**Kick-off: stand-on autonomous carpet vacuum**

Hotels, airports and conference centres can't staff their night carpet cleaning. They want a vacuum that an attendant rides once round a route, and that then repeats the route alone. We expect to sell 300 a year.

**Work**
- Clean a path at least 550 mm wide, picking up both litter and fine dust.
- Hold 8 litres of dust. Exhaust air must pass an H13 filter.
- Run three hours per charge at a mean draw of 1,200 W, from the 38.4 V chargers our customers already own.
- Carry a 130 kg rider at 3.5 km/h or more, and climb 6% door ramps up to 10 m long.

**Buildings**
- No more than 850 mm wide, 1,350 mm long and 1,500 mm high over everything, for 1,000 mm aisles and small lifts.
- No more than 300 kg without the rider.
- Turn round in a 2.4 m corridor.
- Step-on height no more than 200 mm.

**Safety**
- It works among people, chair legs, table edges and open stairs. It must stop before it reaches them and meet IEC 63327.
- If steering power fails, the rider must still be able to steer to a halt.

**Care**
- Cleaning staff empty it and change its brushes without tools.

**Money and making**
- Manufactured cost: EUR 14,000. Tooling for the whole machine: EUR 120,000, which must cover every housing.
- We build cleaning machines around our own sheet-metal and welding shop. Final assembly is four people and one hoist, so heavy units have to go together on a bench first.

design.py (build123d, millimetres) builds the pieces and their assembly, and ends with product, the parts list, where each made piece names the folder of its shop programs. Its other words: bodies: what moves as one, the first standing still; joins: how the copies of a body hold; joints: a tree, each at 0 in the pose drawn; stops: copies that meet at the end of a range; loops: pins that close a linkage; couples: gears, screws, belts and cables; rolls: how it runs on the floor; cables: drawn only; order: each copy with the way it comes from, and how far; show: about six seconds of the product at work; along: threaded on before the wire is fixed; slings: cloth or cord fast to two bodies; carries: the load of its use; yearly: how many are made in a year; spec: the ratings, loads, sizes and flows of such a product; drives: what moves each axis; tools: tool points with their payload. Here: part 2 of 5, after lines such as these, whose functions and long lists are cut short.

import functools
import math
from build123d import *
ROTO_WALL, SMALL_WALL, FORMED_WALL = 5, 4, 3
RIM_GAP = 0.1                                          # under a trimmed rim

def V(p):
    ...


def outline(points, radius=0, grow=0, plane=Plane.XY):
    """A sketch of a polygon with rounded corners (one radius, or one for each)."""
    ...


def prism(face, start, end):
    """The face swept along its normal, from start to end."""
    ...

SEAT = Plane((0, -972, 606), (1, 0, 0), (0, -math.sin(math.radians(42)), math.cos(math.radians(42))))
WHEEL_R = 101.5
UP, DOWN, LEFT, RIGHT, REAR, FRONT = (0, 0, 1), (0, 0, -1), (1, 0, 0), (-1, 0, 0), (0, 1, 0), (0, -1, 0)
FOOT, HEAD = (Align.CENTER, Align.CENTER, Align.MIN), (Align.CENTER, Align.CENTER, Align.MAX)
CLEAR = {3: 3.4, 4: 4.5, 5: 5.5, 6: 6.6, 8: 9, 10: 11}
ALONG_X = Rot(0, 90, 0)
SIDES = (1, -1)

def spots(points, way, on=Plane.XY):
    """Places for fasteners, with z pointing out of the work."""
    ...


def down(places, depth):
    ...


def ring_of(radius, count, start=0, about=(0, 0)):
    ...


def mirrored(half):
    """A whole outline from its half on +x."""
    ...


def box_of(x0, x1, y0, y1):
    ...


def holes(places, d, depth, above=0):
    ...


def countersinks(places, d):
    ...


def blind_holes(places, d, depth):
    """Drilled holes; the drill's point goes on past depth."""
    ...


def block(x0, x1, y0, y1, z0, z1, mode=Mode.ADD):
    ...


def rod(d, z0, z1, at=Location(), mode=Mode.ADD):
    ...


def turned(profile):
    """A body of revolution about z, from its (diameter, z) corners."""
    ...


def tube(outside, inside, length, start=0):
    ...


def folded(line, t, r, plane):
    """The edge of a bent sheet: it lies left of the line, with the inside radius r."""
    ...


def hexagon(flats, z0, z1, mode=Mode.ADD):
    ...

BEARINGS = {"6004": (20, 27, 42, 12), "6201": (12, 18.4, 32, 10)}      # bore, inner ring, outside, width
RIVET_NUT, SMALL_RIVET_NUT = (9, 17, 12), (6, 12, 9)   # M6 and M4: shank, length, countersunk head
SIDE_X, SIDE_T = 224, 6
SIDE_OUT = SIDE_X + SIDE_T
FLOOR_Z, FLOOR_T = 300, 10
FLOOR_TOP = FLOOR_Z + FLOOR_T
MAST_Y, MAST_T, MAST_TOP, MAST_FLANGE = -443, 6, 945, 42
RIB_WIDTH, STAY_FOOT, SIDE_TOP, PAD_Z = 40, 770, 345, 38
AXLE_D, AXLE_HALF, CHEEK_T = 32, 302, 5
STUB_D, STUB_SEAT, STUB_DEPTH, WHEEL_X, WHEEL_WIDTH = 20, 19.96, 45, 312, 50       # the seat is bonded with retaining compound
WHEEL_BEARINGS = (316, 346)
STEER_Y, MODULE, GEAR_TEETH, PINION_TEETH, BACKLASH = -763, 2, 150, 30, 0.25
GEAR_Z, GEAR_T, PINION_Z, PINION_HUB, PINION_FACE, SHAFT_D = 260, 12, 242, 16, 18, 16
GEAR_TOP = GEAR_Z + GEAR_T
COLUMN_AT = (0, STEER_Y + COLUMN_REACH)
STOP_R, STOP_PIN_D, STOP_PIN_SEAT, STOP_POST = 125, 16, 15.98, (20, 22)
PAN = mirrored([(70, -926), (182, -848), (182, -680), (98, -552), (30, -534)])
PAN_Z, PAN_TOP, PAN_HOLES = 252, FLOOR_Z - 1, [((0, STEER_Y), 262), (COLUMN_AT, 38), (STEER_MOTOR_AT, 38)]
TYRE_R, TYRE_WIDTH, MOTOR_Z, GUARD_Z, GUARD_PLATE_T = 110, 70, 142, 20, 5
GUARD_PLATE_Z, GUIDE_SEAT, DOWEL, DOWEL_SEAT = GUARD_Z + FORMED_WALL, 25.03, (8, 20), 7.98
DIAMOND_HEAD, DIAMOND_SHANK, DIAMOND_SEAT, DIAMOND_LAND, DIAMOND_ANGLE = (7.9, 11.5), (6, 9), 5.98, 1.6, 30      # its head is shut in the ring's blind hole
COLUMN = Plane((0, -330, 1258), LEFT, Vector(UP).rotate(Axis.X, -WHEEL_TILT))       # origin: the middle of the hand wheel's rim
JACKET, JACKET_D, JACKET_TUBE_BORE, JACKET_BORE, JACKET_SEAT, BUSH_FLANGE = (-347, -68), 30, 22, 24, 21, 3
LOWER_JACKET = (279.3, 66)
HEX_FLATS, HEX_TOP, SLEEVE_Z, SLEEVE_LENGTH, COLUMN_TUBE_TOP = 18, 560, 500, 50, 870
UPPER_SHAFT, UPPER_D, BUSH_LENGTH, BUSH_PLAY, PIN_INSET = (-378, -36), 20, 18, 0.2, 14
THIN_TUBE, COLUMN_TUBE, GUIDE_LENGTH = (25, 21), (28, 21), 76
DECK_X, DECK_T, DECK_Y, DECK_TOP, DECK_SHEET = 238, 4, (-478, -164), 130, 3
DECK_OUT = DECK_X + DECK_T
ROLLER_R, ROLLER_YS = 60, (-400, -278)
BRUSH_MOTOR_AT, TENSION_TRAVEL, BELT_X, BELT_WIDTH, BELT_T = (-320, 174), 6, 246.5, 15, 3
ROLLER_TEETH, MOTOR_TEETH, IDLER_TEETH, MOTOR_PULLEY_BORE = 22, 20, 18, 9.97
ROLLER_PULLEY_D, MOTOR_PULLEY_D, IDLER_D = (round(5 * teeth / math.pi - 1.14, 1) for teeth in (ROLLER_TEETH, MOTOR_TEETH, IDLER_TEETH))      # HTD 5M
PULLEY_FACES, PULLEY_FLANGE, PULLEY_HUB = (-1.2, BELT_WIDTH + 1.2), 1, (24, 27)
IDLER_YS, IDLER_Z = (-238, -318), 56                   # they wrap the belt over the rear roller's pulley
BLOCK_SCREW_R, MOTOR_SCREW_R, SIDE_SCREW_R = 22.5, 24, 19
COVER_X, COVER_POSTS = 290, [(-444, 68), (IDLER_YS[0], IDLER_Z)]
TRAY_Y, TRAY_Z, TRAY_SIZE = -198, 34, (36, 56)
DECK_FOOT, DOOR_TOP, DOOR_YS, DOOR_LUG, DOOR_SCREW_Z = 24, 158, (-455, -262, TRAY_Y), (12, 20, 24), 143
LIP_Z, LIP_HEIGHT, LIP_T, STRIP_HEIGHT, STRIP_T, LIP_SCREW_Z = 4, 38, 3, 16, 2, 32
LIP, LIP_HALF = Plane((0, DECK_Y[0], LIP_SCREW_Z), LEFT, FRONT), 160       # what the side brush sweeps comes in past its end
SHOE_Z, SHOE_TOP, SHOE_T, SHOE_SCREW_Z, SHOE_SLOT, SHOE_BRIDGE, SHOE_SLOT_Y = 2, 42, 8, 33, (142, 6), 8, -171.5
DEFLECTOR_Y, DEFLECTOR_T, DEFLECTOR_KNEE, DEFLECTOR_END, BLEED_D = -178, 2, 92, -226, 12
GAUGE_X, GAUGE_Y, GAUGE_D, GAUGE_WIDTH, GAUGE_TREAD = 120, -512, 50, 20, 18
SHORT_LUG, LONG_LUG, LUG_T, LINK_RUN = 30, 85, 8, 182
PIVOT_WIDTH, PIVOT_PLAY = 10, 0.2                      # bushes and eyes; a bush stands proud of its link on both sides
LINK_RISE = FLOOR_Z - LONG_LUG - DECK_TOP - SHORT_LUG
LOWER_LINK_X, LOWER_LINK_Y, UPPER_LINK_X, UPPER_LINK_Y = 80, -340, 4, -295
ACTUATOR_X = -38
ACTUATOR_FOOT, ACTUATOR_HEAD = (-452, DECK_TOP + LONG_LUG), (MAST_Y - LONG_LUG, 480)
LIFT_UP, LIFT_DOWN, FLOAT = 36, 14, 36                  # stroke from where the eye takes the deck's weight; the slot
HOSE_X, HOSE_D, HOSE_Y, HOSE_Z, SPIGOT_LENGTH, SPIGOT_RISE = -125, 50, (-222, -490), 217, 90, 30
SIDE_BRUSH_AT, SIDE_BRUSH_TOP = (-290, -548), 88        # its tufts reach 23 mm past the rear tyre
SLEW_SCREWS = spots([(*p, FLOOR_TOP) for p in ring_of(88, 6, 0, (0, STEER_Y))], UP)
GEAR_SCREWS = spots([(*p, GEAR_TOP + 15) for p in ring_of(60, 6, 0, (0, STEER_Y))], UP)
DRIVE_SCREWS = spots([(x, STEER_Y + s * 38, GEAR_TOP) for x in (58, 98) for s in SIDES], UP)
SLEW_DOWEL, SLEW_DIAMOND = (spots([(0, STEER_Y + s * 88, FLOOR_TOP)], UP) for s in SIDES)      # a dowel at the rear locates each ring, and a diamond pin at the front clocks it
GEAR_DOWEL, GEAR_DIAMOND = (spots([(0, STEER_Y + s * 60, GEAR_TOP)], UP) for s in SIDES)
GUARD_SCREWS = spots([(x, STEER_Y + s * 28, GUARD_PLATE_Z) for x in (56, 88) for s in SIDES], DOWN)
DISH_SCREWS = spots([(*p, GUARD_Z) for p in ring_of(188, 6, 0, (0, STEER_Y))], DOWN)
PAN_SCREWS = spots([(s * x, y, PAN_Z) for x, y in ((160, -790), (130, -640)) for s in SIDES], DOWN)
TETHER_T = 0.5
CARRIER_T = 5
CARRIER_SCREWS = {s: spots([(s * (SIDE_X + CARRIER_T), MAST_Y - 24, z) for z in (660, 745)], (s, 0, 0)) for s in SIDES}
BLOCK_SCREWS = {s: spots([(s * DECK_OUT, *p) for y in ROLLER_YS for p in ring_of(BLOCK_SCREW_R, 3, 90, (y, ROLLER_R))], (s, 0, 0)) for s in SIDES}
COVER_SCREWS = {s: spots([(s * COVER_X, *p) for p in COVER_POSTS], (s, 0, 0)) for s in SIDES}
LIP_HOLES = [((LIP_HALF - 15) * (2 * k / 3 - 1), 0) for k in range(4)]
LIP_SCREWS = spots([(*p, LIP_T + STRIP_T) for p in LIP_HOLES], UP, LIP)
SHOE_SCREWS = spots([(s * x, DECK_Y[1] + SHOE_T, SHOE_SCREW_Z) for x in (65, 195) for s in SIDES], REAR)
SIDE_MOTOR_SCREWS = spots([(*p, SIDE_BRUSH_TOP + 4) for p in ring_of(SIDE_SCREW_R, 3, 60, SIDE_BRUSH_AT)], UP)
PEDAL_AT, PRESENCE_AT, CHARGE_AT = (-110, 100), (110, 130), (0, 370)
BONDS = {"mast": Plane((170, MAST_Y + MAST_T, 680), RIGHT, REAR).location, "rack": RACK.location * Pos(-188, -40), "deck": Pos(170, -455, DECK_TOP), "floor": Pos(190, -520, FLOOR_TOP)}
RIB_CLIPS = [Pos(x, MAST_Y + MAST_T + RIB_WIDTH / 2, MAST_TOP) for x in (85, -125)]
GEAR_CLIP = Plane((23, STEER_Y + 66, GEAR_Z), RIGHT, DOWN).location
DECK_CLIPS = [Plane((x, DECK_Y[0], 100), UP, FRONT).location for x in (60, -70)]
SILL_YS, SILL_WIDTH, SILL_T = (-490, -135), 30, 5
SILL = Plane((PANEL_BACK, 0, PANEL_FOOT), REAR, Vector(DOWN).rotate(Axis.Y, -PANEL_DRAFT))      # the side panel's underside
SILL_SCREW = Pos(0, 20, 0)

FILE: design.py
REAR_RIB, FRONT_RIB = Pos(0, MAST_Y + MAST_T, MAST_TOP), Pos(0, MAST_Y, STAY_FOOT) * Rot(0, 0, 180)


def make_mast_rib():
    """One lies at the mast's top and one at the foot of the column stays, and they take the rider's pull to the mast's flanges."""
    half = SIDE_X - MAST_T - 0.3
    with BuildPart() as p:
        extrude(outline(box_of(-half, half, 0, RIB_WIDTH), 8), -MAST_T)
        holes([REAR_RIB.inverse() * place for place in RIB_CLIPS], 5, MAST_T)
    return p.part


def make_column_stay():
    low, high = (COLUMN.from_local_coords((0, -8, s)) for s in (-290, -225))
    back = COLUMN.from_local_coords((0, 30, -225))
    with BuildPart() as p:
        extrude(outline([(MAST_Y, STAY_FOOT), (MAST_Y, back.Z), (high.Y, high.Z), (low.Y, low.Z), (-470, STAY_FOOT + 10)], [0, 10, 3, 3, 8], plane=Plane.YZ), 4)
    return p.part


def jacket(length):
    seat = [(JACKET_TUBE_BORE, JACKET_SEAT + 0.6), (JACKET_BORE, JACKET_SEAT), (JACKET_BORE, 0), (JACKET_D, 0)]
    return turned(seat + [(d, length - z) for d, z in seat[::-1]])


def make_column_jacket():
    return jacket(JACKET[1] - JACKET[0])


def make_lower_jacket():
    return jacket(LOWER_JACKET[1])


def bush(shaft):
    bore = shaft + BUSH_PLAY
    return turned([(bore, -BUSH_LENGTH), (JACKET_BORE - 1, -BUSH_LENGTH), (JACKET_BORE + 0.08, 1 - BUSH_LENGTH), (JACKET_BORE + 0.08, 0), (JACKET_D, 0), (JACKET_D, BUSH_FLANGE),
                   (bore + 1, BUSH_FLANGE), (bore, BUSH_FLANGE - 0.5)])


def make_column_bush():
    return bush(SHAFT_D)


def make_upper_bush():
    return bush(UPPER_D)


def lug(reach):
    with BuildPart() as p:
        extrude(outline(box_of(-18, 18, -reach, 16), [0, 0, 15, 15]), LUG_T / 2, both=True)
        rod(8, -LUG_T, LUG_T, mode=Mode.SUBTRACT)
    return p.part


def make_short_lug():
    return lug(SHORT_LUG)


def make_long_lug():
    return lug(LONG_LUG)


def make_sill_bracket():
    inside = SILL.offset(-FORMED_WALL)
    heel, toe = (inside.from_local_coords((0, (x - inside.origin.X) / inside.y_dir.X)) for x in (SIDE_OUT, 302))
    with BuildPart() as p:
        extrude(folded([(SIDE_OUT, 325), (heel.X, heel.Z), (toe.X, toe.Z)], SILL_T, SILL_T, Plane.XZ), SILL_WIDTH / 2, both=True)
        holes([SILL.location * SILL_SCREW], 5, 10)
    return p.part


def make_axle_beam():
    with BuildPart() as p:
        rod(AXLE_D, -AXLE_HALF, AXLE_HALF)
        for place in (Pos(0, 0, AXLE_HALF), Rot(180, 0, 0) * Pos(0, 0, AXLE_HALF)):
            add(place * turned([(0, 0), (21, 0), (STUB_D, -0.5), (STUB_D, -STUB_DEPTH - 5), (0, -STUB_DEPTH - 11)]), mode=Mode.SUBTRACT)
    return p.part


def make_cheek():
    with BuildPart() as p:
        extrude(outline([(-118, 72), (30, 72), (30, 130), (-118, 144)], [16, 20, 20, 4], plane=Plane.YZ), CHEEK_T)
        holes(spots([(CHEEK_T, 0, WHEEL_R)], LEFT), AXLE_D + 0.4, CHEEK_T)
    return p.part


STUB_COLLAR, STUB_END = WHEEL_BEARINGS[0] - AXLE_HALF, WHEEL_BEARINGS[1] + 11.5 - AXLE_HALF


def make_stub_axle():
    return turned([(0, -STUB_DEPTH), (19, -STUB_DEPTH), (STUB_SEAT, 1 - STUB_DEPTH), (STUB_SEAT, 0), (26, 0), (26, STUB_COLLAR), (STUB_D, STUB_COLLAR), (STUB_D, STUB_END - 0.5),
                   (19, STUB_END), (8, STUB_END), (8, STUB_END - 20), (6.8, STUB_END - 20), (6.8, STUB_END - 24), (0, STUB_END - 26)])


def make_wheel_spacer():
    return tube(*THIN_TUBE, WHEEL_BEARINGS[1] - WHEEL_BEARINGS[0] - 12)


def make_rear_hub():
    a, b = (x - WHEEL_X for x in WHEEL_BEARINGS)
    seat = BEARINGS["6004"][2] - 0.08
    return turned([(seat, 2), (58, 2), (62, 18), (146, 18), (150, 1), (162, 1), (162, 49), (152, 49), (146, 32), (66, 32), (60, 36), (58, 52), (54, 54), (44, 54), (seat, 52), (seat, b), (35, b), (35, a + 12), (seat, a + 12)])


def make_rear_tyre():
    with BuildPart() as p:
        revolve(outline(box_of(81, WHEEL_R, 0, WHEEL_WIDTH), [0, 4, 4, 0], plane=Plane.XZ), Axis.Z)
    return p.part


MAT = box_of(-220, 220, 12, 292)
MAT_WINDOWS = [box_of(x - a, x + a, y - b, y + b) for (x, y), a, b in ((PEDAL_AT, 59, 70), (PRESENCE_AT, 62, 92))]


def make_mat():
    with BuildPart() as p:
        with BuildSketch():
            add(outline(MAT, 10))
            for window in MAT_WINDOWS:
                add(outline(window, 6), mode=Mode.SUBTRACT)
        extrude(amount=4)
    return p.part


PEDAL_HINGE, PEDAL_TRAVEL = (55, 14), 10


def make_pedal_base():
    with BuildPart() as p:
        extrude(outline(box_of(-56, 56, -66, 66), 6), 4)
        for s in SIDES:
            block(s * 41 - 3, s * 41 + 3, 44, 66, 4, 22)
        block(-20, 20, -60, -40, 4, 10.3)
        holes(spots([(s * 48, 0, 4) for s in SIDES], UP), CLEAR[5], 4)
        rod(6, -44, 44, Pos(0, *PEDAL_HINGE) * ALONG_X)
    return p.part


def make_pedal_treadle():
    with BuildPart() as p:
        with BuildPart(Plane((0, *PEDAL_HINGE), LEFT, Vector(UP).rotate(Axis.X, -PEDAL_TRAVEL)), mode=Mode.PRIVATE) as tread:
            rod(14, -37.8, 37.8, ALONG_X)
            block(-37.8, 37.8, -118, 0, -3.5, 5)
            for k in range(7):
                block(-32, 32, -112 + 14 * k, -106 + 14 * k, 5, 7)
            rod(6.2, -40, 40, ALONG_X, Mode.SUBTRACT)
        add(tread.part)
    return p.part


def make_presence_switch():
    with BuildPart() as p:
        extrude(outline(box_of(-60, 60, -90, 90), 6), 8, taper=20)
    return p.part


def make_charge_socket():
    with BuildPart() as p:
        extrude(outline(box_of(-42, 42, -22, 22), 6), 4)
        block(-22, 22, -14, 14, 4, 18)
        holes(spots([(s * 9, 0, 18) for s in SIDES], UP), 11, 12)
        holes(spots([(s * 34, 0, 4) for s in SIDES], UP), CLEAR[5], 4)
    return p.part


# ---------------------------------------------------------------- steering and traction; above the wheel drive
def gear_face(teeth):
    """Involute teeth of 20 degrees, the first on +x."""
    pitch = MODULE * teeth / 2
    base, root, tip = pitch * math.cos(math.radians(20)), pitch - 1.25 * MODULE, pitch + MODULE
    involute = lambda r: math.tan(a := math.acos(min(base / r, 1))) - a
    half = lambda r: (math.pi * MODULE / 2 - BACKLASH) / (2 * pitch) + involute(pitch) - involute(r)
    radii = [root, pitch - MODULE / 2, pitch + MODULE / 4, tip] if teeth < 100 else [root, tip]
    flank = [(r, -half(r)) for r in radii] + [(r, half(r)) for r in radii[::-1]]
    return Face(Wire.make_polygon([(r * math.cos(a + 2 * math.pi * k / teeth), r * math.sin(a + 2 * math.pi * k / teeth)) for k in range(teeth) for r, a in flank]))


def make_steering_gear():
    own = lambda places: [Pos(0, -STEER_Y, -GEAR_Z) * place for place in places]
    with BuildPart() as p:
        extrude(gear_face(GEAR_TEETH), GEAR_T)
        rod(GUIDE_SEAT, 0, GEAR_T, mode=Mode.SUBTRACT)
        holes(own(GEAR_DOWEL), DOWEL_SEAT, GEAR_T)
        holes(own(GEAR_DIAMOND), DIAMOND_SEAT, GEAR_T)
        holes(own([GEAR_CLIP]), 5, GEAR_T)
        holes(own(DRIVE_SCREWS), CLEAR[10], GEAR_T)
        countersinks(own(DRIVE_SCREWS), 10)
        holes(own(GEAR_SCREWS), 8, 30)
        rod(STOP_PIN_SEAT, 0, GEAR_T, Pos(0, -STOP_R), Mode.SUBTRACT)
    return p.part


def make_pinion():
    with BuildPart() as p:
        rod(32, 0, PINION_HUB)
        extrude(gear_face(PINION_TEETH).moved(Pos(0, 0, PINION_HUB)), PINION_FACE)
        fillet([e for e in p.edges().filter_by(GeomType.CIRCLE) if abs(e.radius - 16) < 0.01 and e.center().Z > 1], 0.8)
        rod(SHAFT_D, 0, PINION_HUB + PINION_FACE, mode=Mode.SUBTRACT)
        rod(5, -20, 20, Pos(0, 0, PINION_HUB / 2) * ALONG_X, Mode.SUBTRACT)
    return p.part


def make_cable_guide():
    return tube(*THIN_TUBE, GUIDE_LENGTH)


def make_slewing_outer():
    with BuildPart() as p:
        add(Pos(0, STEER_Y) * turned([(150, 276), (200, 276), (200, FLOOR_Z), (150, FLOOR_Z), (150, 290), (146, 288), (146, 284), (150, 282)]))
        holes(SLEW_SCREWS, 8, 34)
        holes(SLEW_DOWEL + SLEW_DIAMOND, DOWEL[0] + 0.02, DOWEL[1] + 2)
    return p.part


def make_slewing_inner():
    with BuildPart() as p:
        add(Pos(0, STEER_Y) * turned([(90, GEAR_TOP), (149.8, GEAR_TOP), (149.8, 281.9), (145.8, 283.9), (145.8, 288.1), (149.8, 290.1), (149.8, 296), (90, 296)]))
        holes(GEAR_SCREWS, CLEAR[8], 15)
        holes(GEAR_SCREWS, 15, 0, 10)
        holes(GEAR_DOWEL + GEAR_DIAMOND, DOWEL[0] + 0.02, 0, 12)
    return p.part


def make_diamond_pin():
    """Its head bears on two lands, at +x and -x. It is pressed in to its shoulder, with the lands square to the line to the dowel within 2 degrees."""
    (d, height), (shank, depth), slope = DIAMOND_HEAD, DIAMOND_SHANK, math.tan(math.radians(DIAMOND_ANGLE))
    ridge = (DIAMOND_LAND + slope * math.sqrt(d ** 2 - DIAMOND_LAND ** 2)) / 2
    with BuildPart() as p:
        add(turned([(0, -depth), (shank - 1, -depth), (shank, 1 - depth), (shank, 0), (d, 0), (d, height - 2), (d - 2, height), (0, height)]))
        with BuildSketch():
            Circle(d)
            Polygon(*mirrored([(0, -ridge), (ridge / slope, 0), (0, ridge)]), align=None, mode=Mode.SUBTRACT)
        extrude(amount=height, mode=Mode.SUBTRACT)
    return p.part


def make_drive_case():
    axle, motor = Pos(0, STEER_Y, TYRE_R) * ALONG_X, Pos(0, STEER_Y, MOTOR_Z) * ALONG_X
    with BuildPart() as p:
        block(42, 114, STEER_Y - 55, STEER_Y + 55, 232, GEAR_Z)
        block(42, 60, STEER_Y - 55, STEER_Y + 55, TYRE_R, 232)
        block(42, 100, STEER_Y - 40, STEER_Y + 40, GUARD_PLATE_Z + GUARD_PLATE_T, 50)
        rod(160, 38, 60, Pos(0, 0, 12) * axle)
        add(axle * turned([(0, -24), (56, -24), (56, -18), (40, -18), (40, 18), (56, 18), (56, 38), (0, 38)]))
        add(motor * turned([(0, 60), (118, 60), (118, 66), (102, 70), (102, 156), (108, 156), (108, 162), (60, 162), (60, 176), (56, 179), (12, 179), (12, 170), (0, 170)]))
        for k in range(24):
            with Locations(motor * Rot(0, 0, 15 * k) * Pos(52, 0, 143)):
                Box(8, 4, 26)
        for x, y in ring_of(43, 6, 15):
            rod(12, 162, 169, motor * Pos(x, y))
        for x, y in ring_of(72, 8, 22.5)[1:-1]:
            rod(11, 60, 65, Pos(0, 0, 12) * axle * Pos(x, y))
        block(76, 116, STEER_Y - 22, STEER_Y + 22, 185, 208)
        holes(DRIVE_SCREWS, 10, 36)
        holes(GUARD_SCREWS, 8, 20)
    return p.part


def make_drive_wheel():
    half = TYRE_WIDTH / 2
    with BuildPart() as p:
        revolve(outline([(20.05, -17.9), (30, -17.9), (30, -28), (75, -28), (80, -half), (TYRE_R, -half), (TYRE_R, half), (80, half), (75, 28), (30, 28), (30, 17.9), (20.05, 17.9)],
                        [0, 0, 0, 0, 0, 8, 8, 0, 0, 0, 0, 0], plane=Plane.XZ), Axis.Z)
    return p.part


GUARD_R, GUARD_HEIGHT, GUARD_SLOT, GUARD_HEAD_D = 215, 22, (80, 156), 16


def guard_body(wall=0):
    with BuildPart() as p:
        revolve(outline([(0, 0), (GUARD_R - wall, 0), (GUARD_R - 3 - wall, GUARD_HEIGHT - wall), (0, GUARD_HEIGHT - wall)], [0, 0, 9 - wall, 0], plane=Plane.XZ), Axis.Z)
    return p.part


GUARD_PLACE = Pos(0, STEER_Y, GUARD_Z + GUARD_HEIGHT) * Rot(180, 0, 0)


def make_wheel_guard():
    with BuildPart() as p:
        add(guard_body())
        add(guard_body(FORMED_WALL), mode=Mode.SUBTRACT)
        with BuildSketch():
            RectangleRounded(*GUARD_SLOT, 6)
        extrude(amount=GUARD_HEIGHT, mode=Mode.SUBTRACT)
        holes([GUARD_PLACE.inverse() * place for place in down(GUARD_SCREWS, -FORMED_WALL)], GUARD_HEAD_D, 4)
        holes([GUARD_PLACE.inverse() * place for place in DISH_SCREWS], CLEAR[5], 4)
    return p.part


def make_guard_plate():
    """It carries the wheel guard out to its rim."""
    with BuildPart() as p:
        with BuildSketch(Plane.XY.offset(GUARD_PLATE_Z)):
            with Locations((0, STEER_Y)):
                Circle(GUARD_R - 14)
                RectangleRounded(*GUARD_SLOT, 6, mode=Mode.SUBTRACT)
            with Locations(*ring_of(135, 8, 0, (0, STEER_Y))[1:]):
                Circle(35, mode=Mode.SUBTRACT)
        extrude(amount=GUARD_PLATE_T)
        holes(GUARD_SCREWS, CLEAR[8], GUARD_PLATE_T)
        holes(DISH_SCREWS, 5, FORMED_WALL + GUARD_PLATE_T)
    return p.part


def make_steering_motor():
    with BuildPart() as p:
        extrude(outline(box_of(-39, 39, -39, 39), 8), 8)
        add(turned([(0, -4), (40, -4), (40, 0), (62, 0), (62, 88), (70, 88), (70, 190), (62, 198), (0, 198)]))
        add(turned([(0, -4), (16.1, -4), (16.1, 14), (22, 14), (22, 20.2), (0, 20.2)]), mode=Mode.SUBTRACT)
        holes(spots([(a * 31, b * 31, 8) for a in SIDES for b in SIDES], UP), CLEAR[6], 8)
    return p.part


def make_steering_output():
    end = PINION_Z - FLOOR_TOP
    with BuildPart() as p:
        add(turned([(0, end), (15, end), (SHAFT_D, end + 0.5), (SHAFT_D, 14.1), (21.8, 14.1), (21.8, 20.1), (0, 20.1)]))
        rod(5, -10, 10, Pos(0, 0, end + PINION_HUB / 2) * ALONG_X, Mode.SUBTRACT)
    return p.part


def make_encoder_case():
    """It rides on its rotor; a leaf spring only keeps it from turning."""
    with BuildPart() as p:
        extrude(outline(box_of(-49, 49, -8, 8), 7), TETHER_T)
        block(-22, 22, -8, 8, 0, 2)
        rod(68, 2, 20)
        add(turned([(0, 0), (33.2, 0), (33.2, 7), (40, 7), (40, 13), (33.2, 13), (33.2, 20), (0, 20)]), mode=Mode.SUBTRACT)
        holes(spots([(s * 42, 0, TETHER_T) for s in SIDES], UP), CLEAR[4], TETHER_T)
    return p.part


def make_encoder_rotor():
    return turned([(25, 1), (33, 1), (33, 7.1), (39.8, 7.1), (39.8, 12.9), (33, 12.9), (33, 25), (25, 25)])


def make_stop_post():
    with BuildPart() as p:
        rod(STOP_POST[0], 0, STOP_POST[1])
    return p.part


def gear_guard_body(wall=0):
    with BuildPart() as p:
        extrude(outline(PAN, 30, -wall, Plane.XY.offset(PAN_TOP)), PAN_Z + wall - PAN_TOP, taper=3)
        fillet(p.faces().sort_by(Axis.Z)[0].edges(), 7 - wall)
    return p.part


def make_gear_guard():
    with BuildPart() as p:
        add(gear_guard_body())
        add(gear_guard_body(FORMED_WALL), mode=Mode.SUBTRACT)
        for at, d in PAN_HOLES:
            rod(d, PAN_Z, PAN_Z + FORMED_WALL, Pos(*at), Mode.SUBTRACT)
        holes(PAN_SCREWS, CLEAR[6], FORMED_WALL)
    return p.part


HEX_SHOULDER = LOWER_JACKET[0] + LOWER_JACKET[1] + BUSH_FLANGE - PINION_Z


def make_hex_shaft():
    with BuildPart() as p:
        add(turned([(0, 0), (15, 0), (SHAFT_D - 0.02, 0.5), (SHAFT_D - 0.02, HEX_SHOULDER), (0, HEX_SHOULDER)]))
        hexagon(HEX_FLATS, HEX_SHOULDER, HEX_TOP - PINION_Z)
        rod(5, -10, 10, Pos(0, 0, PINION_HUB / 2) * ALONG_X, Mode.SUBTRACT)
    return p.part


SLEEVE_FLATS = HEX_FLATS + 0.15
SLEEVE_SCREW = spots([(0, -HEX_FLATS / 2 - 6, SLEEVE_LENGTH / 2)], FRONT)[0]


def make_slip_sleeve():
    with BuildPart() as p:
        add(turned([(0, 0), (27, 0), (28, 0.5), (28, SLEEVE_LENGTH), (0, SLEEVE_LENGTH)]))
        hexagon(SLEEVE_FLATS, 0, SLEEVE_LENGTH, Mode.SUBTRACT)
        holes([SLEEVE_SCREW], 6, 10)
    return p.part


def make_column_tube():
    length = COLUMN_TUBE_TOP - SLEEVE_Z - SLEEVE_LENGTH
    with BuildPart() as p:
        add(tube(*COLUMN_TUBE, length))
        rod(5, -15, 15, Pos(0, 0, length - PIN_INSET) * ALONG_X, Mode.SUBTRACT)
    return p.part


# The universal joint of the column lies where the two axes meet
KNEE_S = (COLUMN_AT[1] - COLUMN.origin.Y) / COLUMN.z_dir.Y
KNEE, YOKE_END = COLUMN.from_local_coords((0, 0, KNEE_S)), JACKET[0] - BUSH_FLANGE - 0.3
YOKE_D, YOKE_GAP, YOKE_THROAT, TRUNNION_D = 32, 20, 20, 8


def yoke(length):
    """Its ears lie on x, and its hub runs up z."""
    with BuildPart() as p:
        add(prism(outline(box_of(-7, 7, -7, YOKE_THROAT), [6.9, 6.9, 0, 0], plane=Plane.YZ), -YOKE_D / 2, YOKE_D / 2))
        rod(YOKE_D, -7, YOKE_THROAT, mode=Mode.INTERSECT)
        block(-YOKE_GAP / 2, YOKE_GAP / 2, -8, 8, -8, YOKE_THROAT, Mode.SUBTRACT)
        rod(YOKE_D, YOKE_THROAT, length)
        rod(TRUNNION_D, -YOKE_D, YOKE_D, ALONG_X, Mode.SUBTRACT)
    return p.part


def make_lower_yoke():
    length = KNEE.Z - COLUMN_TUBE_TOP
    with BuildPart() as p:
        add(yoke(length))
        add(Pos(0, 0, length) * turned([(0, 0), (20.8, 0), (20.8, 25), (20, 26), (0, 26)]))
        rod(5, -15, 15, Pos(0, 0, length + PIN_INSET) * ALONG_X, Mode.SUBTRACT)
    return p.part


def make_upper_yoke():
    length = YOKE_END - KNEE_S
    with BuildPart() as p:
        add(Rot(0, 0, 90) * yoke(length))
        rod(UPPER_D + 0.05, UPPER_SHAFT[0] - KNEE_S - 1, length, mode=Mode.SUBTRACT)
        rod(5, -YOKE_D, YOKE_D, Pos(0, 0, length - PIN_INSET) * ALONG_X, Mode.SUBTRACT)
    return p.part


def make_joint_cross():
    with BuildPart() as p:
        Box(YOKE_GAP - 0.1, YOKE_GAP - 0.1, 12)
        for turn in (0, 90):
            rod(TRUNNION_D - 0.06, -15, 15, Rot(0, 0, turn) * ALONG_X)
    return p.part


def hose(points, radius, outside, inside):
    with BuildPart() as p:
        with BuildLine() as path:
            FilletPolyline(*points, radius=radius)
        with BuildSketch(Plane(points[0], z_dir=V(points[1]) - V(points[0]))):
            Circle(outside / 2)
            Circle(inside / 2, mode=Mode.SUBTRACT)
        sweep(path=path.line)
    return p.part


HUB_FOOT = JACKET[1] + BUSH_FLANGE + 0.2
WHEEL_PIN_S = HUB_FOOT + 7
WHEEL_TAP, WHEEL_DRILL = 12, 15


def make_upper_shaft():
    with BuildPart() as p:
        rod(UPPER_D, *UPPER_SHAFT)
        holes([Pos(0, 0, UPPER_SHAFT[1])], 8, WHEEL_TAP)
        blind_holes([Pos(0, 0, UPPER_SHAFT[1])], 6.8, WHEEL_DRILL)
        for s in (YOKE_END - PIN_INSET, WHEEL_PIN_S):
            rod(5, -UPPER_D, UPPER_D, Pos(0, 0, s) * ALONG_X, Mode.SUBTRACT)
    return p.part


def make_hand_wheel():
    seat = UPPER_SHAFT[1] + 0.5
    with BuildPart() as p:
        Torus(148, 16.5, rotation=(0, 0, -90))
        for angle in (-22, 8, 172, 202):                # seams of the grips
            with Locations(Rot(0, 0, angle) * Pos(148, 0) * Rot(90, 0, 0)):
                Cylinder(17.1, 2)
        loft([outline(box_of(-w, w, -f, f), 12, plane=Plane.XY.offset(z)) for w, f, z in ((38, 36, HUB_FOOT), (50, 44, -16))])
        for angle in (-32, 90, 212):
            stations = ((30, -44, 50, 32), (85, -26, 44, 24), (140, -3, 40, 19))
            add(Solid.make_loft([(Rot(0, 0, angle) * Pos(r, 0, z) * outline(box_of(-w / 2, w / 2, -h / 2, h / 2), 7, plane=Plane.YZ)).wire() for r, z, w, h in stations]))
        rod(UPPER_D + 0.1, HUB_FOOT, seat, mode=Mode.SUBTRACT)
        rod(44, seat, 0, mode=Mode.SUBTRACT)
        block(-15, 15, -2.55, 2.55, HUB_FOOT, WHEEL_PIN_S + 2.5, Mode.SUBTRACT)
    return p.part


def make_wheel_cap():
    with BuildPart() as p:
        extrude(outline(box_of(-44, 44, -41, 41), 14, plane=Plane.XY.offset(-16)), 7, taper=35)
        add(tube(44, 40, 8, -24))
    return p.part


# ---------------------------------------------------------------- brush deck; behind its covers
def make_deck_housing():
    front, rear = DECK_Y
    with BuildPart() as p:
        extrude(folded([(rear, DECK_FOOT), (rear, DECK_TOP), (front, DECK_TOP), (front, DECK_FOOT)], DECK_SHEET, 3, Plane.YZ), DECK_X, both=True)
        port = outline(mirrored([(22, 0), (22, 22), (10, 43)]), [4, 20, 8, 8, 20, 4], plane=Plane.XY.offset(DECK_TOP))
        add(Pos(HOSE_X, HOSE_Y[0]) * prism(port, -DECK_SHEET, 0), mode=Mode.SUBTRACT)
        holes(down(LIP_SCREWS, LIP_T + STRIP_T), CLEAR[4], DECK_SHEET)
        holes(down(SHOE_SCREWS, SHOE_T), 4, DECK_SHEET)
        holes(DECK_CLIPS + [BONDS["deck"]], 5, DECK_SHEET)
    return p.part


def make_deflector():
    """It turns the rollers' throw down into the tray, and is the front wall of the suction duct. Its holes draw off the dust that the rollers raise."""
    roof = DECK_TOP - DECK_SHEET
    line = [(DEFLECTOR_END - 18, roof), (DEFLECTOR_END, roof), (DEFLECTOR_Y + DEFLECTOR_T, DEFLECTOR_KNEE), (DEFLECTOR_Y + DEFLECTOR_T, DECK_FOOT)]
    (y0, z0), (y1, z1) = line[1:3]
    with BuildPart() as p:
        extrude(folded(line[::-1], DEFLECTOR_T, 2, Plane.YZ), DECK_X, both=True)
        holes(spots([(x, (y0 + y1) / 2, (z0 + z1) / 2) for x in (-190, 0, 190)], (0, z0 - z1, y1 - y0)), BLEED_D, DEFLECTOR_T)
    return p.part


def shoe_section():
    rear = DECK_Y[1]
    return [(-182, SHOE_Z), (rear + 2, SHOE_Z), (rear + SHOE_T, 8), (rear + SHOE_T, SHOE_TOP), (rear, SHOE_TOP), (rear, DECK_FOOT), (-204, DECK_FOOT), (-204, 16)]


SHOE_HALF, SHOE_SLOT_XS = DECK_X - 1, [k * (SHOE_SLOT[0] + SHOE_BRIDGE) for k in (-1, 0, 1)]


def make_vacuum_shoe():
    with BuildPart() as p:
        extrude(outline(shoe_section(), plane=Plane.YZ), SHOE_HALF, both=True)
        with BuildSketch():
            with Locations(*[(x, SHOE_SLOT_Y) for x in SHOE_SLOT_XS]):
                SlotOverall(*SHOE_SLOT)
        extrude(amount=DECK_FOOT, mode=Mode.SUBTRACT)
        holes(SHOE_SCREWS, CLEAR[4], SHOE_T)
    return p.part


ARM_HOLE = spots([(LUG_T / 2, GAUGE_Y, GAUGE_D / 2)], LEFT)


def make_wheel_arm():
    front, z = DECK_Y[0], GAUGE_D / 2
    with BuildPart() as p:
        extrude(outline([(front, 95), (front, 50), (GAUGE_Y + 12, z - 12), (GAUGE_Y - 13, z - 12), (GAUGE_Y - 13, z + 20)], [0, 0, 10, 11, 20], plane=Plane.YZ), LUG_T / 2, both=True)
        holes(ARM_HOLE, 8, LUG_T)
    return p.part


def make_gauge_hub():
    with BuildPart() as p:
        add(tube(15, 10, GAUGE_WIDTH, -GAUGE_WIDTH / 2))
        add(tube(17, 10, 5, -2.5))
    return p.part


def make_gauge_wheel():
    with BuildPart() as p:
        revolve(outline(box_of(7.55, GAUGE_D / 2, -GAUGE_TREAD / 2, GAUGE_TREAD / 2), [0, 4, 4, 0], plane=Plane.XZ), Axis.Z)
        rod(17.1, -2.55, 2.55, mode=Mode.SUBTRACT)
    return p.part


def deck_end(top, radii):
    """An end plate of the deck under its top line, with the ways for the roller stubs and the tray."""
    front, rear = DECK_Y[0] - 8, DECK_Y[1] + 7
    own = lambda places, x: [Pos(DECK_T - x, 0, 0) * place for place in places]
    with BuildPart() as p:
        with BuildSketch(Plane.YZ):
            add(outline([(front, DECK_FOOT), (rear, DECK_FOOT), (rear, DOOR_TOP), *top, (front, DOOR_TOP)], [10, 10, 12, *radii, 12]))
            with Locations(*[(y, ROLLER_R) for y in ROLLER_YS]):
                Circle(10, mode=Mode.SUBTRACT)
            with Locations((TRAY_Y, TRAY_Z)):
                Rectangle(TRAY_SIZE[0] + 1, TRAY_SIZE[1] + 1, align=(Align.CENTER, Align.MIN), mode=Mode.SUBTRACT)
        extrude(amount=DECK_T)
        holes(own(BLOCK_SCREWS[1], DECK_OUT) + own(COVER_SCREWS[1], COVER_X), CLEAR[5], DECK_T)
    return p.part


def make_deck_side():
    with BuildPart() as p:
        add(deck_end([(-222, DOOR_TOP), (-266, 208), (-374, 208), (-406, DOOR_TOP)], [10, 12, 12, 10]))
        with BuildSketch(Plane.YZ):                     # the motor slides up to tension the belt
            for points, width in (([BRUSH_MOTOR_AT], 26.4), (ring_of(MOTOR_SCREW_R, 4, 45, BRUSH_MOTOR_AT), CLEAR[5])):
                with Locations(*points):
                    SlotCenterToCenter(TENSION_TRAVEL, width, 90)
            with Locations(BRUSH_MOTOR_AT):             # its shaft drops in from above, with the pulley on
                Rectangle(11, 40, align=(Align.CENTER, Align.MIN))
        extrude(amount=DECK_T, mode=Mode.SUBTRACT)
        holes(spots([(DECK_T, IDLER_YS[1], IDLER_Z)], LEFT), CLEAR[5], DECK_T)
    return p.part


def make_deck_door():
    """It comes off with its bearings and stubs, and the rollers slide out."""
    with BuildPart() as p:
        add(deck_end([], []))
        holes(spots([(DECK_T, y, DOOR_SCREW_Z) for y in DOOR_YS], LEFT), CLEAR[6], DECK_T)
    return p.part


def make_door_lug():
    thickness, width, height = DOOR_LUG
    with BuildPart() as p:
        block(0, thickness, -width / 2, width / 2, 0, height)
        holes(spots([(0, 0, DOOR_SCREW_Z - DECK_TOP)], RIGHT), 6, thickness)
    return p.part


SPINE_PIVOT = (UPPER_LINK_Y, DECK_TOP + LONG_LUG)

def make_deck_spine():
    """It carries the upper link's pull to both walls of the housing."""
    (y, z), front, rear = SPINE_PIVOT, DECK_Y[0] + 8, DECK_Y[1] - 8
    with BuildPart() as p:
        extrude(outline([(front, DECK_TOP), (rear, DECK_TOP), (rear, 140), (y + 45, 160), (y + 16, z + 16), (y - 16, z + 16), (y - 45, 165), (front, 145)],
                        [0, 0, 4, 30, 14, 14, 30, 4], plane=Plane.YZ), LUG_T / 2, both=True)
        holes(spots([(LUG_T / 2, y, z)], LEFT), 8, LUG_T)
    return p.part


LIP_OUTLINE = box_of(-LIP_HALF, LIP_HALF, LIP_Z - LIP_SCREW_Z, LIP_Z + LIP_HEIGHT - LIP_SCREW_Z)


def lip(shape, thickness):
    with BuildPart() as p:
        extrude(outline(shape, 3), thickness)
        holes(spots([(*q, thickness) for q in LIP_HOLES], UP), CLEAR[4], thickness)
    return p.part


def make_front_lip():
    return lip(LIP_OUTLINE, LIP_T)


def make_front_strip():
    return lip(box_of(-LIP_HALF, LIP_HALF, -STRIP_HEIGHT / 2, STRIP_HEIGHT / 2), STRIP_T)


def make_deck_spigot():
    with BuildPart() as p:
        add(tube(HOSE_D, HOSE_D - 4, SPIGOT_LENGTH + HOSE_D, -HOSE_D))
        split(bisect_by=Plane((0, 0, 0), LEFT, Vector(UP).rotate(Axis.X, SPIGOT_RISE - 90)))
    return p.part


def make_side_arm():
    x, y = SIDE_BRUSH_AT
    with BuildPart() as p:
        extrude(outline([(-DECK_X + 26, DECK_Y[0]), (-140, DECK_Y[0]), (x + 30, y - 27), (x - 27, y - 27), (x - 27, y + 30)], [0, 0, 30, 26, 20], plane=Plane.XY.offset(SIDE_BRUSH_TOP)), 4)
        holes(SIDE_MOTOR_SCREWS, CLEAR[5], 4)
    return p.part


def make_link():
    length = math.hypot(LINK_RUN, LINK_RISE)
    with BuildPart() as p:
        with BuildSketch():
            SlotCenterToCenter(length, 26)
            with GridLocations(length, 0, 2, 1):
                Circle(6, mode=Mode.SUBTRACT)
        extrude(amount=LUG_T / 2, both=True)
    return p.part


def make_shoulder_bolt(width):
    end = width + PIVOT_PLAY
    with BuildPart() as p:
        add(turned([(0, -8), (7, -8), (8, -7.5), (8, 0), (9.96, 0), (9.96, end), (16, end), (16, end + 1.3), (0, end + 1.3)]))
        hexagon(13, end + 1.3, end + 6.8)
    return p.part


ACTUATOR_LENGTH = math.dist(ACTUATOR_FOOT, ACTUATOR_HEAD)
ACTUATOR = Plane((ACTUATOR_X - (PIVOT_WIDTH + PIVOT_PLAY) / 2, *ACTUATOR_FOOT), LEFT, (0, ACTUATOR_HEAD[0] - ACTUATOR_FOOT[0], ACTUATOR_HEAD[1] - ACTUATOR_FOOT[1]))


def make_actuator_case():
    top = ACTUATOR_LENGTH - 29
    with BuildPart() as p:
        rod(30, 100, top)
        extrude(outline(box_of(-19, 19, -58, 19), 18, plane=Plane.XY.offset(top)), -34)
        rod(37, top - 115, top - 30, Pos(0, -38))
        extrude(outline(box_of(-10, 10, top, ACTUATOR_LENGTH + 10), [0, 0, 9.9, 9.9], plane=Plane.YZ), PIVOT_WIDTH / 2, both=True)
        rod(10, -6, 6, Pos(0, 0, ACTUATOR_LENGTH) * ALONG_X, Mode.SUBTRACT)
        add(turned([(0, 100), (20.1, 100), (20.1, 160 - LIFT_DOWN), (24.1, 160 - LIFT_DOWN), (24.1, 170 + LIFT_UP), (0, 170 + LIFT_UP)]), mode=Mode.SUBTRACT)
    return p.part


def make_actuator_rod():
    with BuildPart() as p:
        add(turned([(0, 60), (20, 60), (20, 160), (24, 160), (24, 170), (0, 170)]))
        with BuildSketch(Plane.YZ):
            add(outline(box_of(-12, 12, -12, 64), [11.9, 11.9, 3, 3]))
            with Locations((0, FLOAT / 2)):
                SlotCenterToCenter(FLOAT, 12.06, 90, mode=Mode.SUBTRACT)
        extrude(amount=PIVOT_WIDTH / 2, both=True)
    return p.part


BLOCK_T, STUB_TIP, ROLLER_SEAT, BLOCK_TAP, BLOCK_DRILL = 24, 273, 12.01, 14, 18
BLOCK_X, BEARING_X = DECK_X - BLOCK_T, DECK_X - 2 * BEARINGS["6201"][3]          # two bearings side by side take the belt's overhung pull
CUP_X, STUB_START = BLOCK_X - 6, BLOCK_X - 40


def make_roller():
    half = DECK_X - 4
    with BuildPart() as p:
        rod(72, -half, half)
        with BuildSketch(Plane.XY.offset(-half)):
            with PolarLocations(47, 8):
                Rectangle(26, 7)
            Circle(ROLLER_R, mode=Mode.INTERSECT)
        extrude(amount=2 * half)
        for end in (Location(), Rot(180, 0, 0)):
            add(end * turned([(0, STUB_START - 0.3), (16.2, STUB_START - 0.3), (16.2, CUP_X), (62, CUP_X), (62, half), (0, half)]), mode=Mode.SUBTRACT)
            with Locations(end * Pos(0, 0, CUP_X)):
                Box(30, 4.3, 11, align=HEAD, mode=Mode.SUBTRACT)
    return p.part


SET_SCREW, DIMPLE = Pos(0, 0, 21.5) * Rot(0, -90, 0) * Pos(0, 0, 12), (5.2, 1.6)      # the tip of the pulley's set screw stands 2 mm deep in the stub
STUB_DIMPLE = Pos(0, 0, BELT_X) * SET_SCREW * Pos(0, 0, ROLLER_SEAT / 2 - 12)
DRIVE_PIN_X, FLINGER_D, FLINGER_X = CUP_X - 8, 28, (BLOCK_X - 3.3, BLOCK_X - 0.3)       # the flinger keeps threads and dust from the bearing


def make_roller_stub():
    with BuildPart() as p:
        add(turned([(0, STUB_START), (15, STUB_START), (16, STUB_START + 0.5), (16, FLINGER_X[0]), *[(FLINGER_D, x) for x in FLINGER_X], (16, FLINGER_X[1]),
                    (16, BEARING_X), (ROLLER_SEAT, BEARING_X), (ROLLER_SEAT, STUB_TIP - 0.5), (11, STUB_TIP), (0, STUB_TIP)]))
        rod(4, -10, 10, Pos(0, 0, DRIVE_PIN_X) * ALONG_X, Mode.SUBTRACT)
        blind_holes([STUB_DIMPLE], *DIMPLE)
    return p.part


BLOCK_HOLES = spots([(*q, BLOCK_T) for q in ring_of(BLOCK_SCREW_R, 3, 180)], UP)


def make_bearing_block():
    shoulder = BEARING_X - BLOCK_X
    with BuildPart() as p:
        add(turned([(26, 0), (57, 0), (58, 0.5), (58, BLOCK_T), (33, BLOCK_T), (32, BLOCK_T - 0.5), (32, shoulder), (26, shoulder)]))
        holes(BLOCK_HOLES, 5, BLOCK_TAP)
        blind_holes(BLOCK_HOLES, 4.2, BLOCK_DRILL)
    return p.part


def toothed(d, teeth):
    """The flanged rim of a pulley."""
    low, high = PULLEY_FACES
    rod(d, low, high)
    holes(spots([(*q, high) for q in ring_of(d / 2 - 0.6, teeth)], UP), 3.2, high - low)
    for start in (low, high - PULLEY_FLANGE):
        rod(d + 4, start, start + PULLEY_FLANGE)


def make_roller_pulley():
    (low, high), (hub, top) = PULLEY_FACES, PULLEY_HUB
    with BuildPart() as p:
        toothed(ROLLER_PULLEY_D, ROLLER_TEETH)
        rod(hub, high, top)
        rod(12.02, low, top, mode=Mode.SUBTRACT)
        holes([SET_SCREW], 5, 8)
    return p.part


def make_motor_pulley():
    with BuildPart() as p:
        toothed(MOTOR_PULLEY_D, MOTOR_TEETH)
        rod(MOTOR_PULLEY_BORE, *PULLEY_FACES, mode=Mode.SUBTRACT)
    return p.part


def make_idler_inner():
    low, high = PULLEY_FACES
    return turned([(10, low), (15, low), (15, 5), (17, 5), (17, 10), (15, 10), (15, high), (10, high)])


def make_idler_outer():
    with BuildPart() as p:
        toothed(IDLER_D, IDLER_TEETH)
        rod(15.1, *PULLEY_FACES, mode=Mode.SUBTRACT)
        rod(17.1, 4.95, 10.05, mode=Mode.SUBTRACT)
    return p.part


def belt_face(wheels):
    """The area inside a line that runs anticlockwise round (middle, radius); a negative radius presses in from outside."""
    runs = []
    for (a, ra), (b, rb) in zip(wheels, wheels[1:] + wheels[:1]):
        way = V(b) - V(a)
        out = way.normalized().rotate(Axis.Z, -math.degrees(math.acos((ra - rb) / way.length)))
        runs.append((V(a) + out * ra, V(b) + out * rb))
    edges = [e for (a, b), (c, d) in zip(runs, runs[1:] + runs[:1]) for e in (Edge.make_line(a, b), Edge.make_tangent_arc(b, b - a, c))]
    return Face(Wire(edges))


def make_belt():
    wheels = [(BRUSH_MOTOR_AT, MOTOR_PULLEY_D / 2), ((ROLLER_YS[0], ROLLER_R), ROLLER_PULLEY_D / 2), ((IDLER_YS[1], IDLER_Z), IDLER_D / 2),
              ((ROLLER_YS[1], ROLLER_R), -ROLLER_PULLEY_D / 2 - BELT_T), ((IDLER_YS[0], IDLER_Z), IDLER_D / 2)]
    with BuildPart() as p:
        with BuildSketch(Plane.YZ.offset(BELT_X)):
            add(belt_face([(at, r + BELT_T) for at, r in wheels]))
            add(belt_face(wheels), mode=Mode.SUBTRACT)
        extrude(amount=BELT_WIDTH)
    return p.part


def make_brush_motor():
    with BuildPart() as p:
        add(turned([(0, -122), (76, -122), (84, -114), (84, 0), (26, 0), (26, 2), (10.1, 2), (10.1, -12), (60.2, -12), (60.2, -110.2), (0, -110.2)]))
        holes(spots([(*q, 0) for q in ring_of(MOTOR_SCREW_R, 4, 45)], UP), 5, 10)
    return p.part


def make_brush_rotor():
    return turned([(0, -110.1), (60, -110.1), (60, -12.1), (10, -12.1), (10, BELT_X + PULLEY_FACES[1] - DECK_X), (0, BELT_X + PULLEY_FACES[1] - DECK_X)])


POST_LENGTH, POST_SEAT, IDLER_SEAT = COVER_X - FORMED_WALL - DECK_OUT, BELT_X + PULLEY_FACES[0] - DECK_OUT, 10.01


def make_cover_post():
    return turned([(5, 0), (14, 0), (14, POST_SEAT), (IDLER_SEAT, POST_SEAT), (IDLER_SEAT, POST_LENGTH - 0.5), (9, POST_LENGTH), (5, POST_LENGTH), (5, POST_LENGTH - 13), (4.2, POST_LENGTH - 13), (4.2, 13), (5, 13)])


# Domes of the deck covers: outline (y, z), the x of the top, its edge radius. The right one leaves the tray and the door's screws free
DOMES = {1: [(box_of(-486, -157, 34, 158), COVER_X, 7), ([(-416, 140), (-374, 208), (-266, 208), (-208, 140)], 267, 4)], -1: [(box_of(-486, -223, 34, 126), COVER_X, 7)]}
COVER_PLAN = [(COVER_X - 18, -494), (COVER_X, -474), (COVER_X, -140), (230, -140), (230, -494)]      # the front edge is bevelled


def deck_cover_body(side, wall=0):
    with BuildPart() as p:
        for points, top, r in DOMES[side]:
            with BuildPart(mode=Mode.PRIVATE) as dome:
                extrude(outline(points, 13, -wall, Plane.YZ.offset(DECK_OUT)), top - wall - DECK_OUT, taper=3)
                fillet(dome.faces().sort_by(Axis.X)[-1].edges(), r - wall)
                extrude(outline(COVER_PLAN, [0, 12, 0, 0, 0], -wall), 220, mode=Mode.INTERSECT)
            add(dome.part)
    return p.part


def deck_cover(side):
    with BuildPart() as p:
        add(deck_cover_body(side))
        add(deck_cover_body(side, FORMED_WALL), mode=Mode.SUBTRACT)
        split(bisect_by=Plane.YZ.offset(DECK_OUT + RIM_GAP))
        holes(COVER_SCREWS[1], CLEAR[5], 4)
    return p.part


def other_side(part):
    with BuildPart() as p:
        add(mirror(part, Plane.YZ, mode=Mode.PRIVATE))
    return p.part


def make_deck_cover_left():
    return deck_cover(1)


def make_deck_cover_right():
    return other_side(deck_cover(-1))


def make_tray_channel():
    width, height = TRAY_SIZE
    with BuildPart() as p:
        add(prism(outline(box_of(-width / 2, width / 2, 0, height), plane=Plane.YZ), -DECK_OUT, DECK_OUT - 2))
        add(prism(outline(box_of(2 - width / 2, width / 2 - 2, 2, height), plane=Plane.YZ), -DECK_OUT, DECK_OUT), mode=Mode.SUBTRACT)
    return p.part


def make_tray_end():
    with BuildPart() as p:
        extrude(outline(box_of(-TRAY_SIZE[0] / 2, TRAY_SIZE[0] / 2, 0, TRAY_SIZE[1]), 1, plane=Plane.YZ), 2)
    return p.part


def make_tray_flange():
    with BuildPart() as p:
        extrude(outline(box_of(-23, 23, 0, DOOR_TOP - 2 - TRAY_Z), 5, plane=Plane.YZ), 2)
        holes(spots([(2, 0, DOOR_SCREW_Z - TRAY_Z)], LEFT), CLEAR[6], 2)
    return p.part


def make_side_motor():
    with BuildPart() as p:
        add(turned([(0, 0), (52, 0), (52, -38), (48, -40), (10.1, -40), (10.1, -30), (18, -30), (18, -20), (0, -20)]))
        rod(40, 20, 130, Pos(0, 6, -21) * ALONG_X)
        holes(spots([(*q, 0) for q in ring_of(SIDE_SCREW_R, 3, 60)], UP), 5, 12)
    return p.part


SIDE_SHAFT_END = 24 - SIDE_BRUSH_TOP


def make_side_shaft():
    with BuildPart() as p:
        add(turned([(0, -20.1), (17.8, -20.1), (17.8, -29.9), (10, -29.9), (10, SIDE_SHAFT_END), (5, SIDE_SHAFT_END), (5, SIDE_SHAFT_END + 14), (0, SIDE_SHAFT_END + 14)]))
        block(4, 6, -6, 6, SIDE_SHAFT_END, SIDE_SHAFT_END + 20, Mode.SUBTRACT)      # the flat drives the brush; its screw only keeps it on
    return p.part


def make_side_brush():
    with BuildPart() as p:
        add(turned([(0, 20), (84, 20), (96, 26), (96, 32), (30, 36), (28, 44), (0, 44)]))
        for k in range(18):
            add(Rot(0, 0, 20 * k) * prism(outline([(38, 22), (86, 0), (95, 0), (44, 29)], plane=Plane.XZ), -4, 4))
        with BuildSketch(Plane.XY.offset(24)):
            Circle(5.05)
            with Locations((6.05, 0)):
                Rectangle(4, 12, mode=Mode.SUBTRACT)
        extrude(amount=20, mode=Mode.SUBTRACT)
        rod(CLEAR[5], 20, 24, mode=Mode.SUBTRACT)
    return p.part


# ---------------------------------------------------------------- air path. Sizes are on the lid's seat
BOX_TOP, BOX_FLOOR, BOX_DRAFT, BOX_WALL = -3, -160, 5, 5
BOX_MOUTH = mirrored([(132, 62), (197, 172), (197, 362)])
BOX_FLANGE = mirrored([(110, 22), (190, 80), (236, 170), (258, 300), (262, 440)])
INLET_AT, INLET_ENDS, FAN_AT, FAN_SCREW_R = (HOSE_X, 262), (-42, 62), (70, 205), 73
FAN_PORTS, FAN_PORT_D = [FAN_AT] + ring_of(28, 6, 0, FAN_AT), 20
FILTER_AT, FILTER_SIZE, FILTER_RIM, GRID_T = (45, 225), (200, 160, 32), 5, 3
FILTER_SEAL_T, FILTER_SEAL_GAP = 6, 4                  # foam, free and squeezed
GRID_POST = FILTER_SEAL_GAP + FILTER_SIZE[2]
GRID_Z = BOX_FLOOR + BOX_WALL + GRID_POST
VALVE_AT, VALVE_D = (-90, 135), 36                     # it opens at 5 kPa: the cover then bears 3 MPa and the floor 6
GASKET_T, GASKET_GAP = 5, 3.5                          # foam, free and squeezed
STRETCH = 0.95                                         # soft bores are this much of what they grip
FAN_TOP, FAN_HOUSING, FAN_RING_T = BOX_FLOOR - GASKET_GAP, 45, 5
BOX_SCREWS = spots([(s * 213, v, BOX_TOP) for s in SIDES for v in (200, 400)], UP)
BOX_NUTS, BOX_COVER_T = spots([(0, v, BOX_TOP) for v in (40, 388)], UP), 8
BOX_COVER_SCREWS = down(BOX_NUTS, -GASKET_GAP - BOX_COVER_T)
FAN_SCREWS = spots([(*p, BOX_FLOOR + BOX_WALL) for p in ring_of(FAN_SCREW_R, 3, 90, FAN_AT)], UP)
GRID_POSTS = [(-100, 200), (158, 250), (0, 110)]
GRID_SCREWS, GRID_FOOT_SCREWS = spots([(*p, GRID_Z + GRID_T) for p in GRID_POSTS], UP), spots([(*p, BOX_FLOOR) for p in GRID_POSTS], DOWN)


def bag_box_body(wall=0):
    with BuildPart() as p:
        extrude(outline(BOX_MOUTH, 45, wall, Plane.XY.offset(BOX_TOP)), BOX_FLOOR + BOX_WALL - wall - BOX_TOP, taper=BOX_DRAFT)
        fillet(p.faces().sort_by(Axis.Z)[0].edges(), 14 + wall)
    return p.part


def make_bag_box():
    with BuildPart() as p:
        add(bag_box_body(BOX_WALL))
        extrude(outline(BOX_FLANGE, 20, plane=Plane.XY.offset(BOX_TOP)), -BOX_WALL)
        add(bag_box_body(), mode=Mode.SUBTRACT)
        for points, d in (([INLET_AT], HOSE_D + 0.2), ([VALVE_AT], VALVE_D + 0.2), (FAN_PORTS, FAN_PORT_D)):
            holes(spots([(*q, BOX_FLOOR) for q in points], DOWN), d, BOX_WALL)
        holes(BOX_SCREWS + FAN_SCREWS + GRID_FOOT_SCREWS, CLEAR[5], BOX_WALL)
        holes(BOX_NUTS, RIVET_NUT[0], BOX_WALL)
        with Locations(*BOX_NUTS):
            Cone(0, RIVET_NUT[2] / 2, RIVET_NUT[2] / 2, align=HEAD, mode=Mode.SUBTRACT)
    return p.part


def make_bag_grid():
    """It keeps the bag off the filter, so that air leaves the bag on all sides, and holds the filter on its seal."""
    with BuildPart() as p:
        with BuildSketch(Plane.XY.offset(GRID_Z)):
            add(outline(BOX_MOUTH, 45, -14))
            with Locations(INLET_AT):
                Circle(36, mode=Mode.SUBTRACT)
            with Locations((FILTER_AT[0], 165), (FILTER_AT[0], 225), (FILTER_AT[0], 285)):
                with GridLocations(20, 0, 9, 1):
                    SlotOverall(50, 10, 90, mode=Mode.SUBTRACT)
            with Locations((-105, 130), (-85, 130), (-65, 130), (-145, 185), (-125, 185), (-70, 190)):
                SlotOverall(50, 10, 90, mode=Mode.SUBTRACT)
        extrude(amount=GRID_T)
        holes(GRID_SCREWS, CLEAR[5], GRID_T)
    return p.part


def make_relief_valve():
    return turned([(30, -4), (44, -4), (44, 0), (VALVE_D, 0), (VALVE_D, 22), (0, 22), (0, 12), (30, 12)])


def make_box_carrier_left():
    under = SEAT.offset(BOX_TOP - BOX_WALL)
    edge = Plane(under.origin, LEFT, under.y_dir * -1)
    start, end = (under.from_local_coords((0, v, -12)) for v in (180, 420))
    low = under.from_local_coords((0, 180, -40))
    with BuildPart() as p:
        add(prism(folded([(SIDE_X + CARRIER_T, -12), (SIDE_X + CARRIER_T, 0), (204, 0)], CARRIER_T, CARRIER_T, edge), -420, -180))
        extrude(outline([(start.Y, start.Z), (low.Y, low.Z), (MAST_Y - 8, 640), (MAST_Y - 8, 785), (end.Y, end.Z)], [0, 10, 10, 10, 0], plane=Plane.YZ.offset(SIDE_X)), CARRIER_T)
        add(prism(outline([(-715, 745), (-520, 700), (-520, 770), (-645, 815)], 20, plane=Plane.YZ), 200, 240), mode=Mode.SUBTRACT)
        holes(CARRIER_SCREWS[1], CLEAR[6], CARRIER_T)
        holes([SEAT.location * place for place in BOX_SCREWS[:2]], 5, BOX_WALL + CARRIER_T)
    return p.part


def make_box_carrier_right():
    return other_side(make_box_carrier_left())


def make_box_gasket():
    with BuildPart() as p:
        extrude(outline(BOX_MOUTH, 45, 11), GASKET_T)
        extrude(outline(BOX_MOUTH, 45, 1), GASKET_T, mode=Mode.SUBTRACT)
    return p.part


def make_box_cover():
    with BuildPart() as p:
        extrude(outline(mirrored([(30, 28), (140, 50), (208, 166), (208, 374), (30, 400)]), [20, 50, 56, 50, 20, 20, 50, 56, 50, 20],
                        plane=Plane.XY.offset(BOX_TOP + GASKET_GAP)), BOX_COVER_T)
        holes(BOX_COVER_SCREWS, CLEAR[6], BOX_COVER_T)
    return p.part
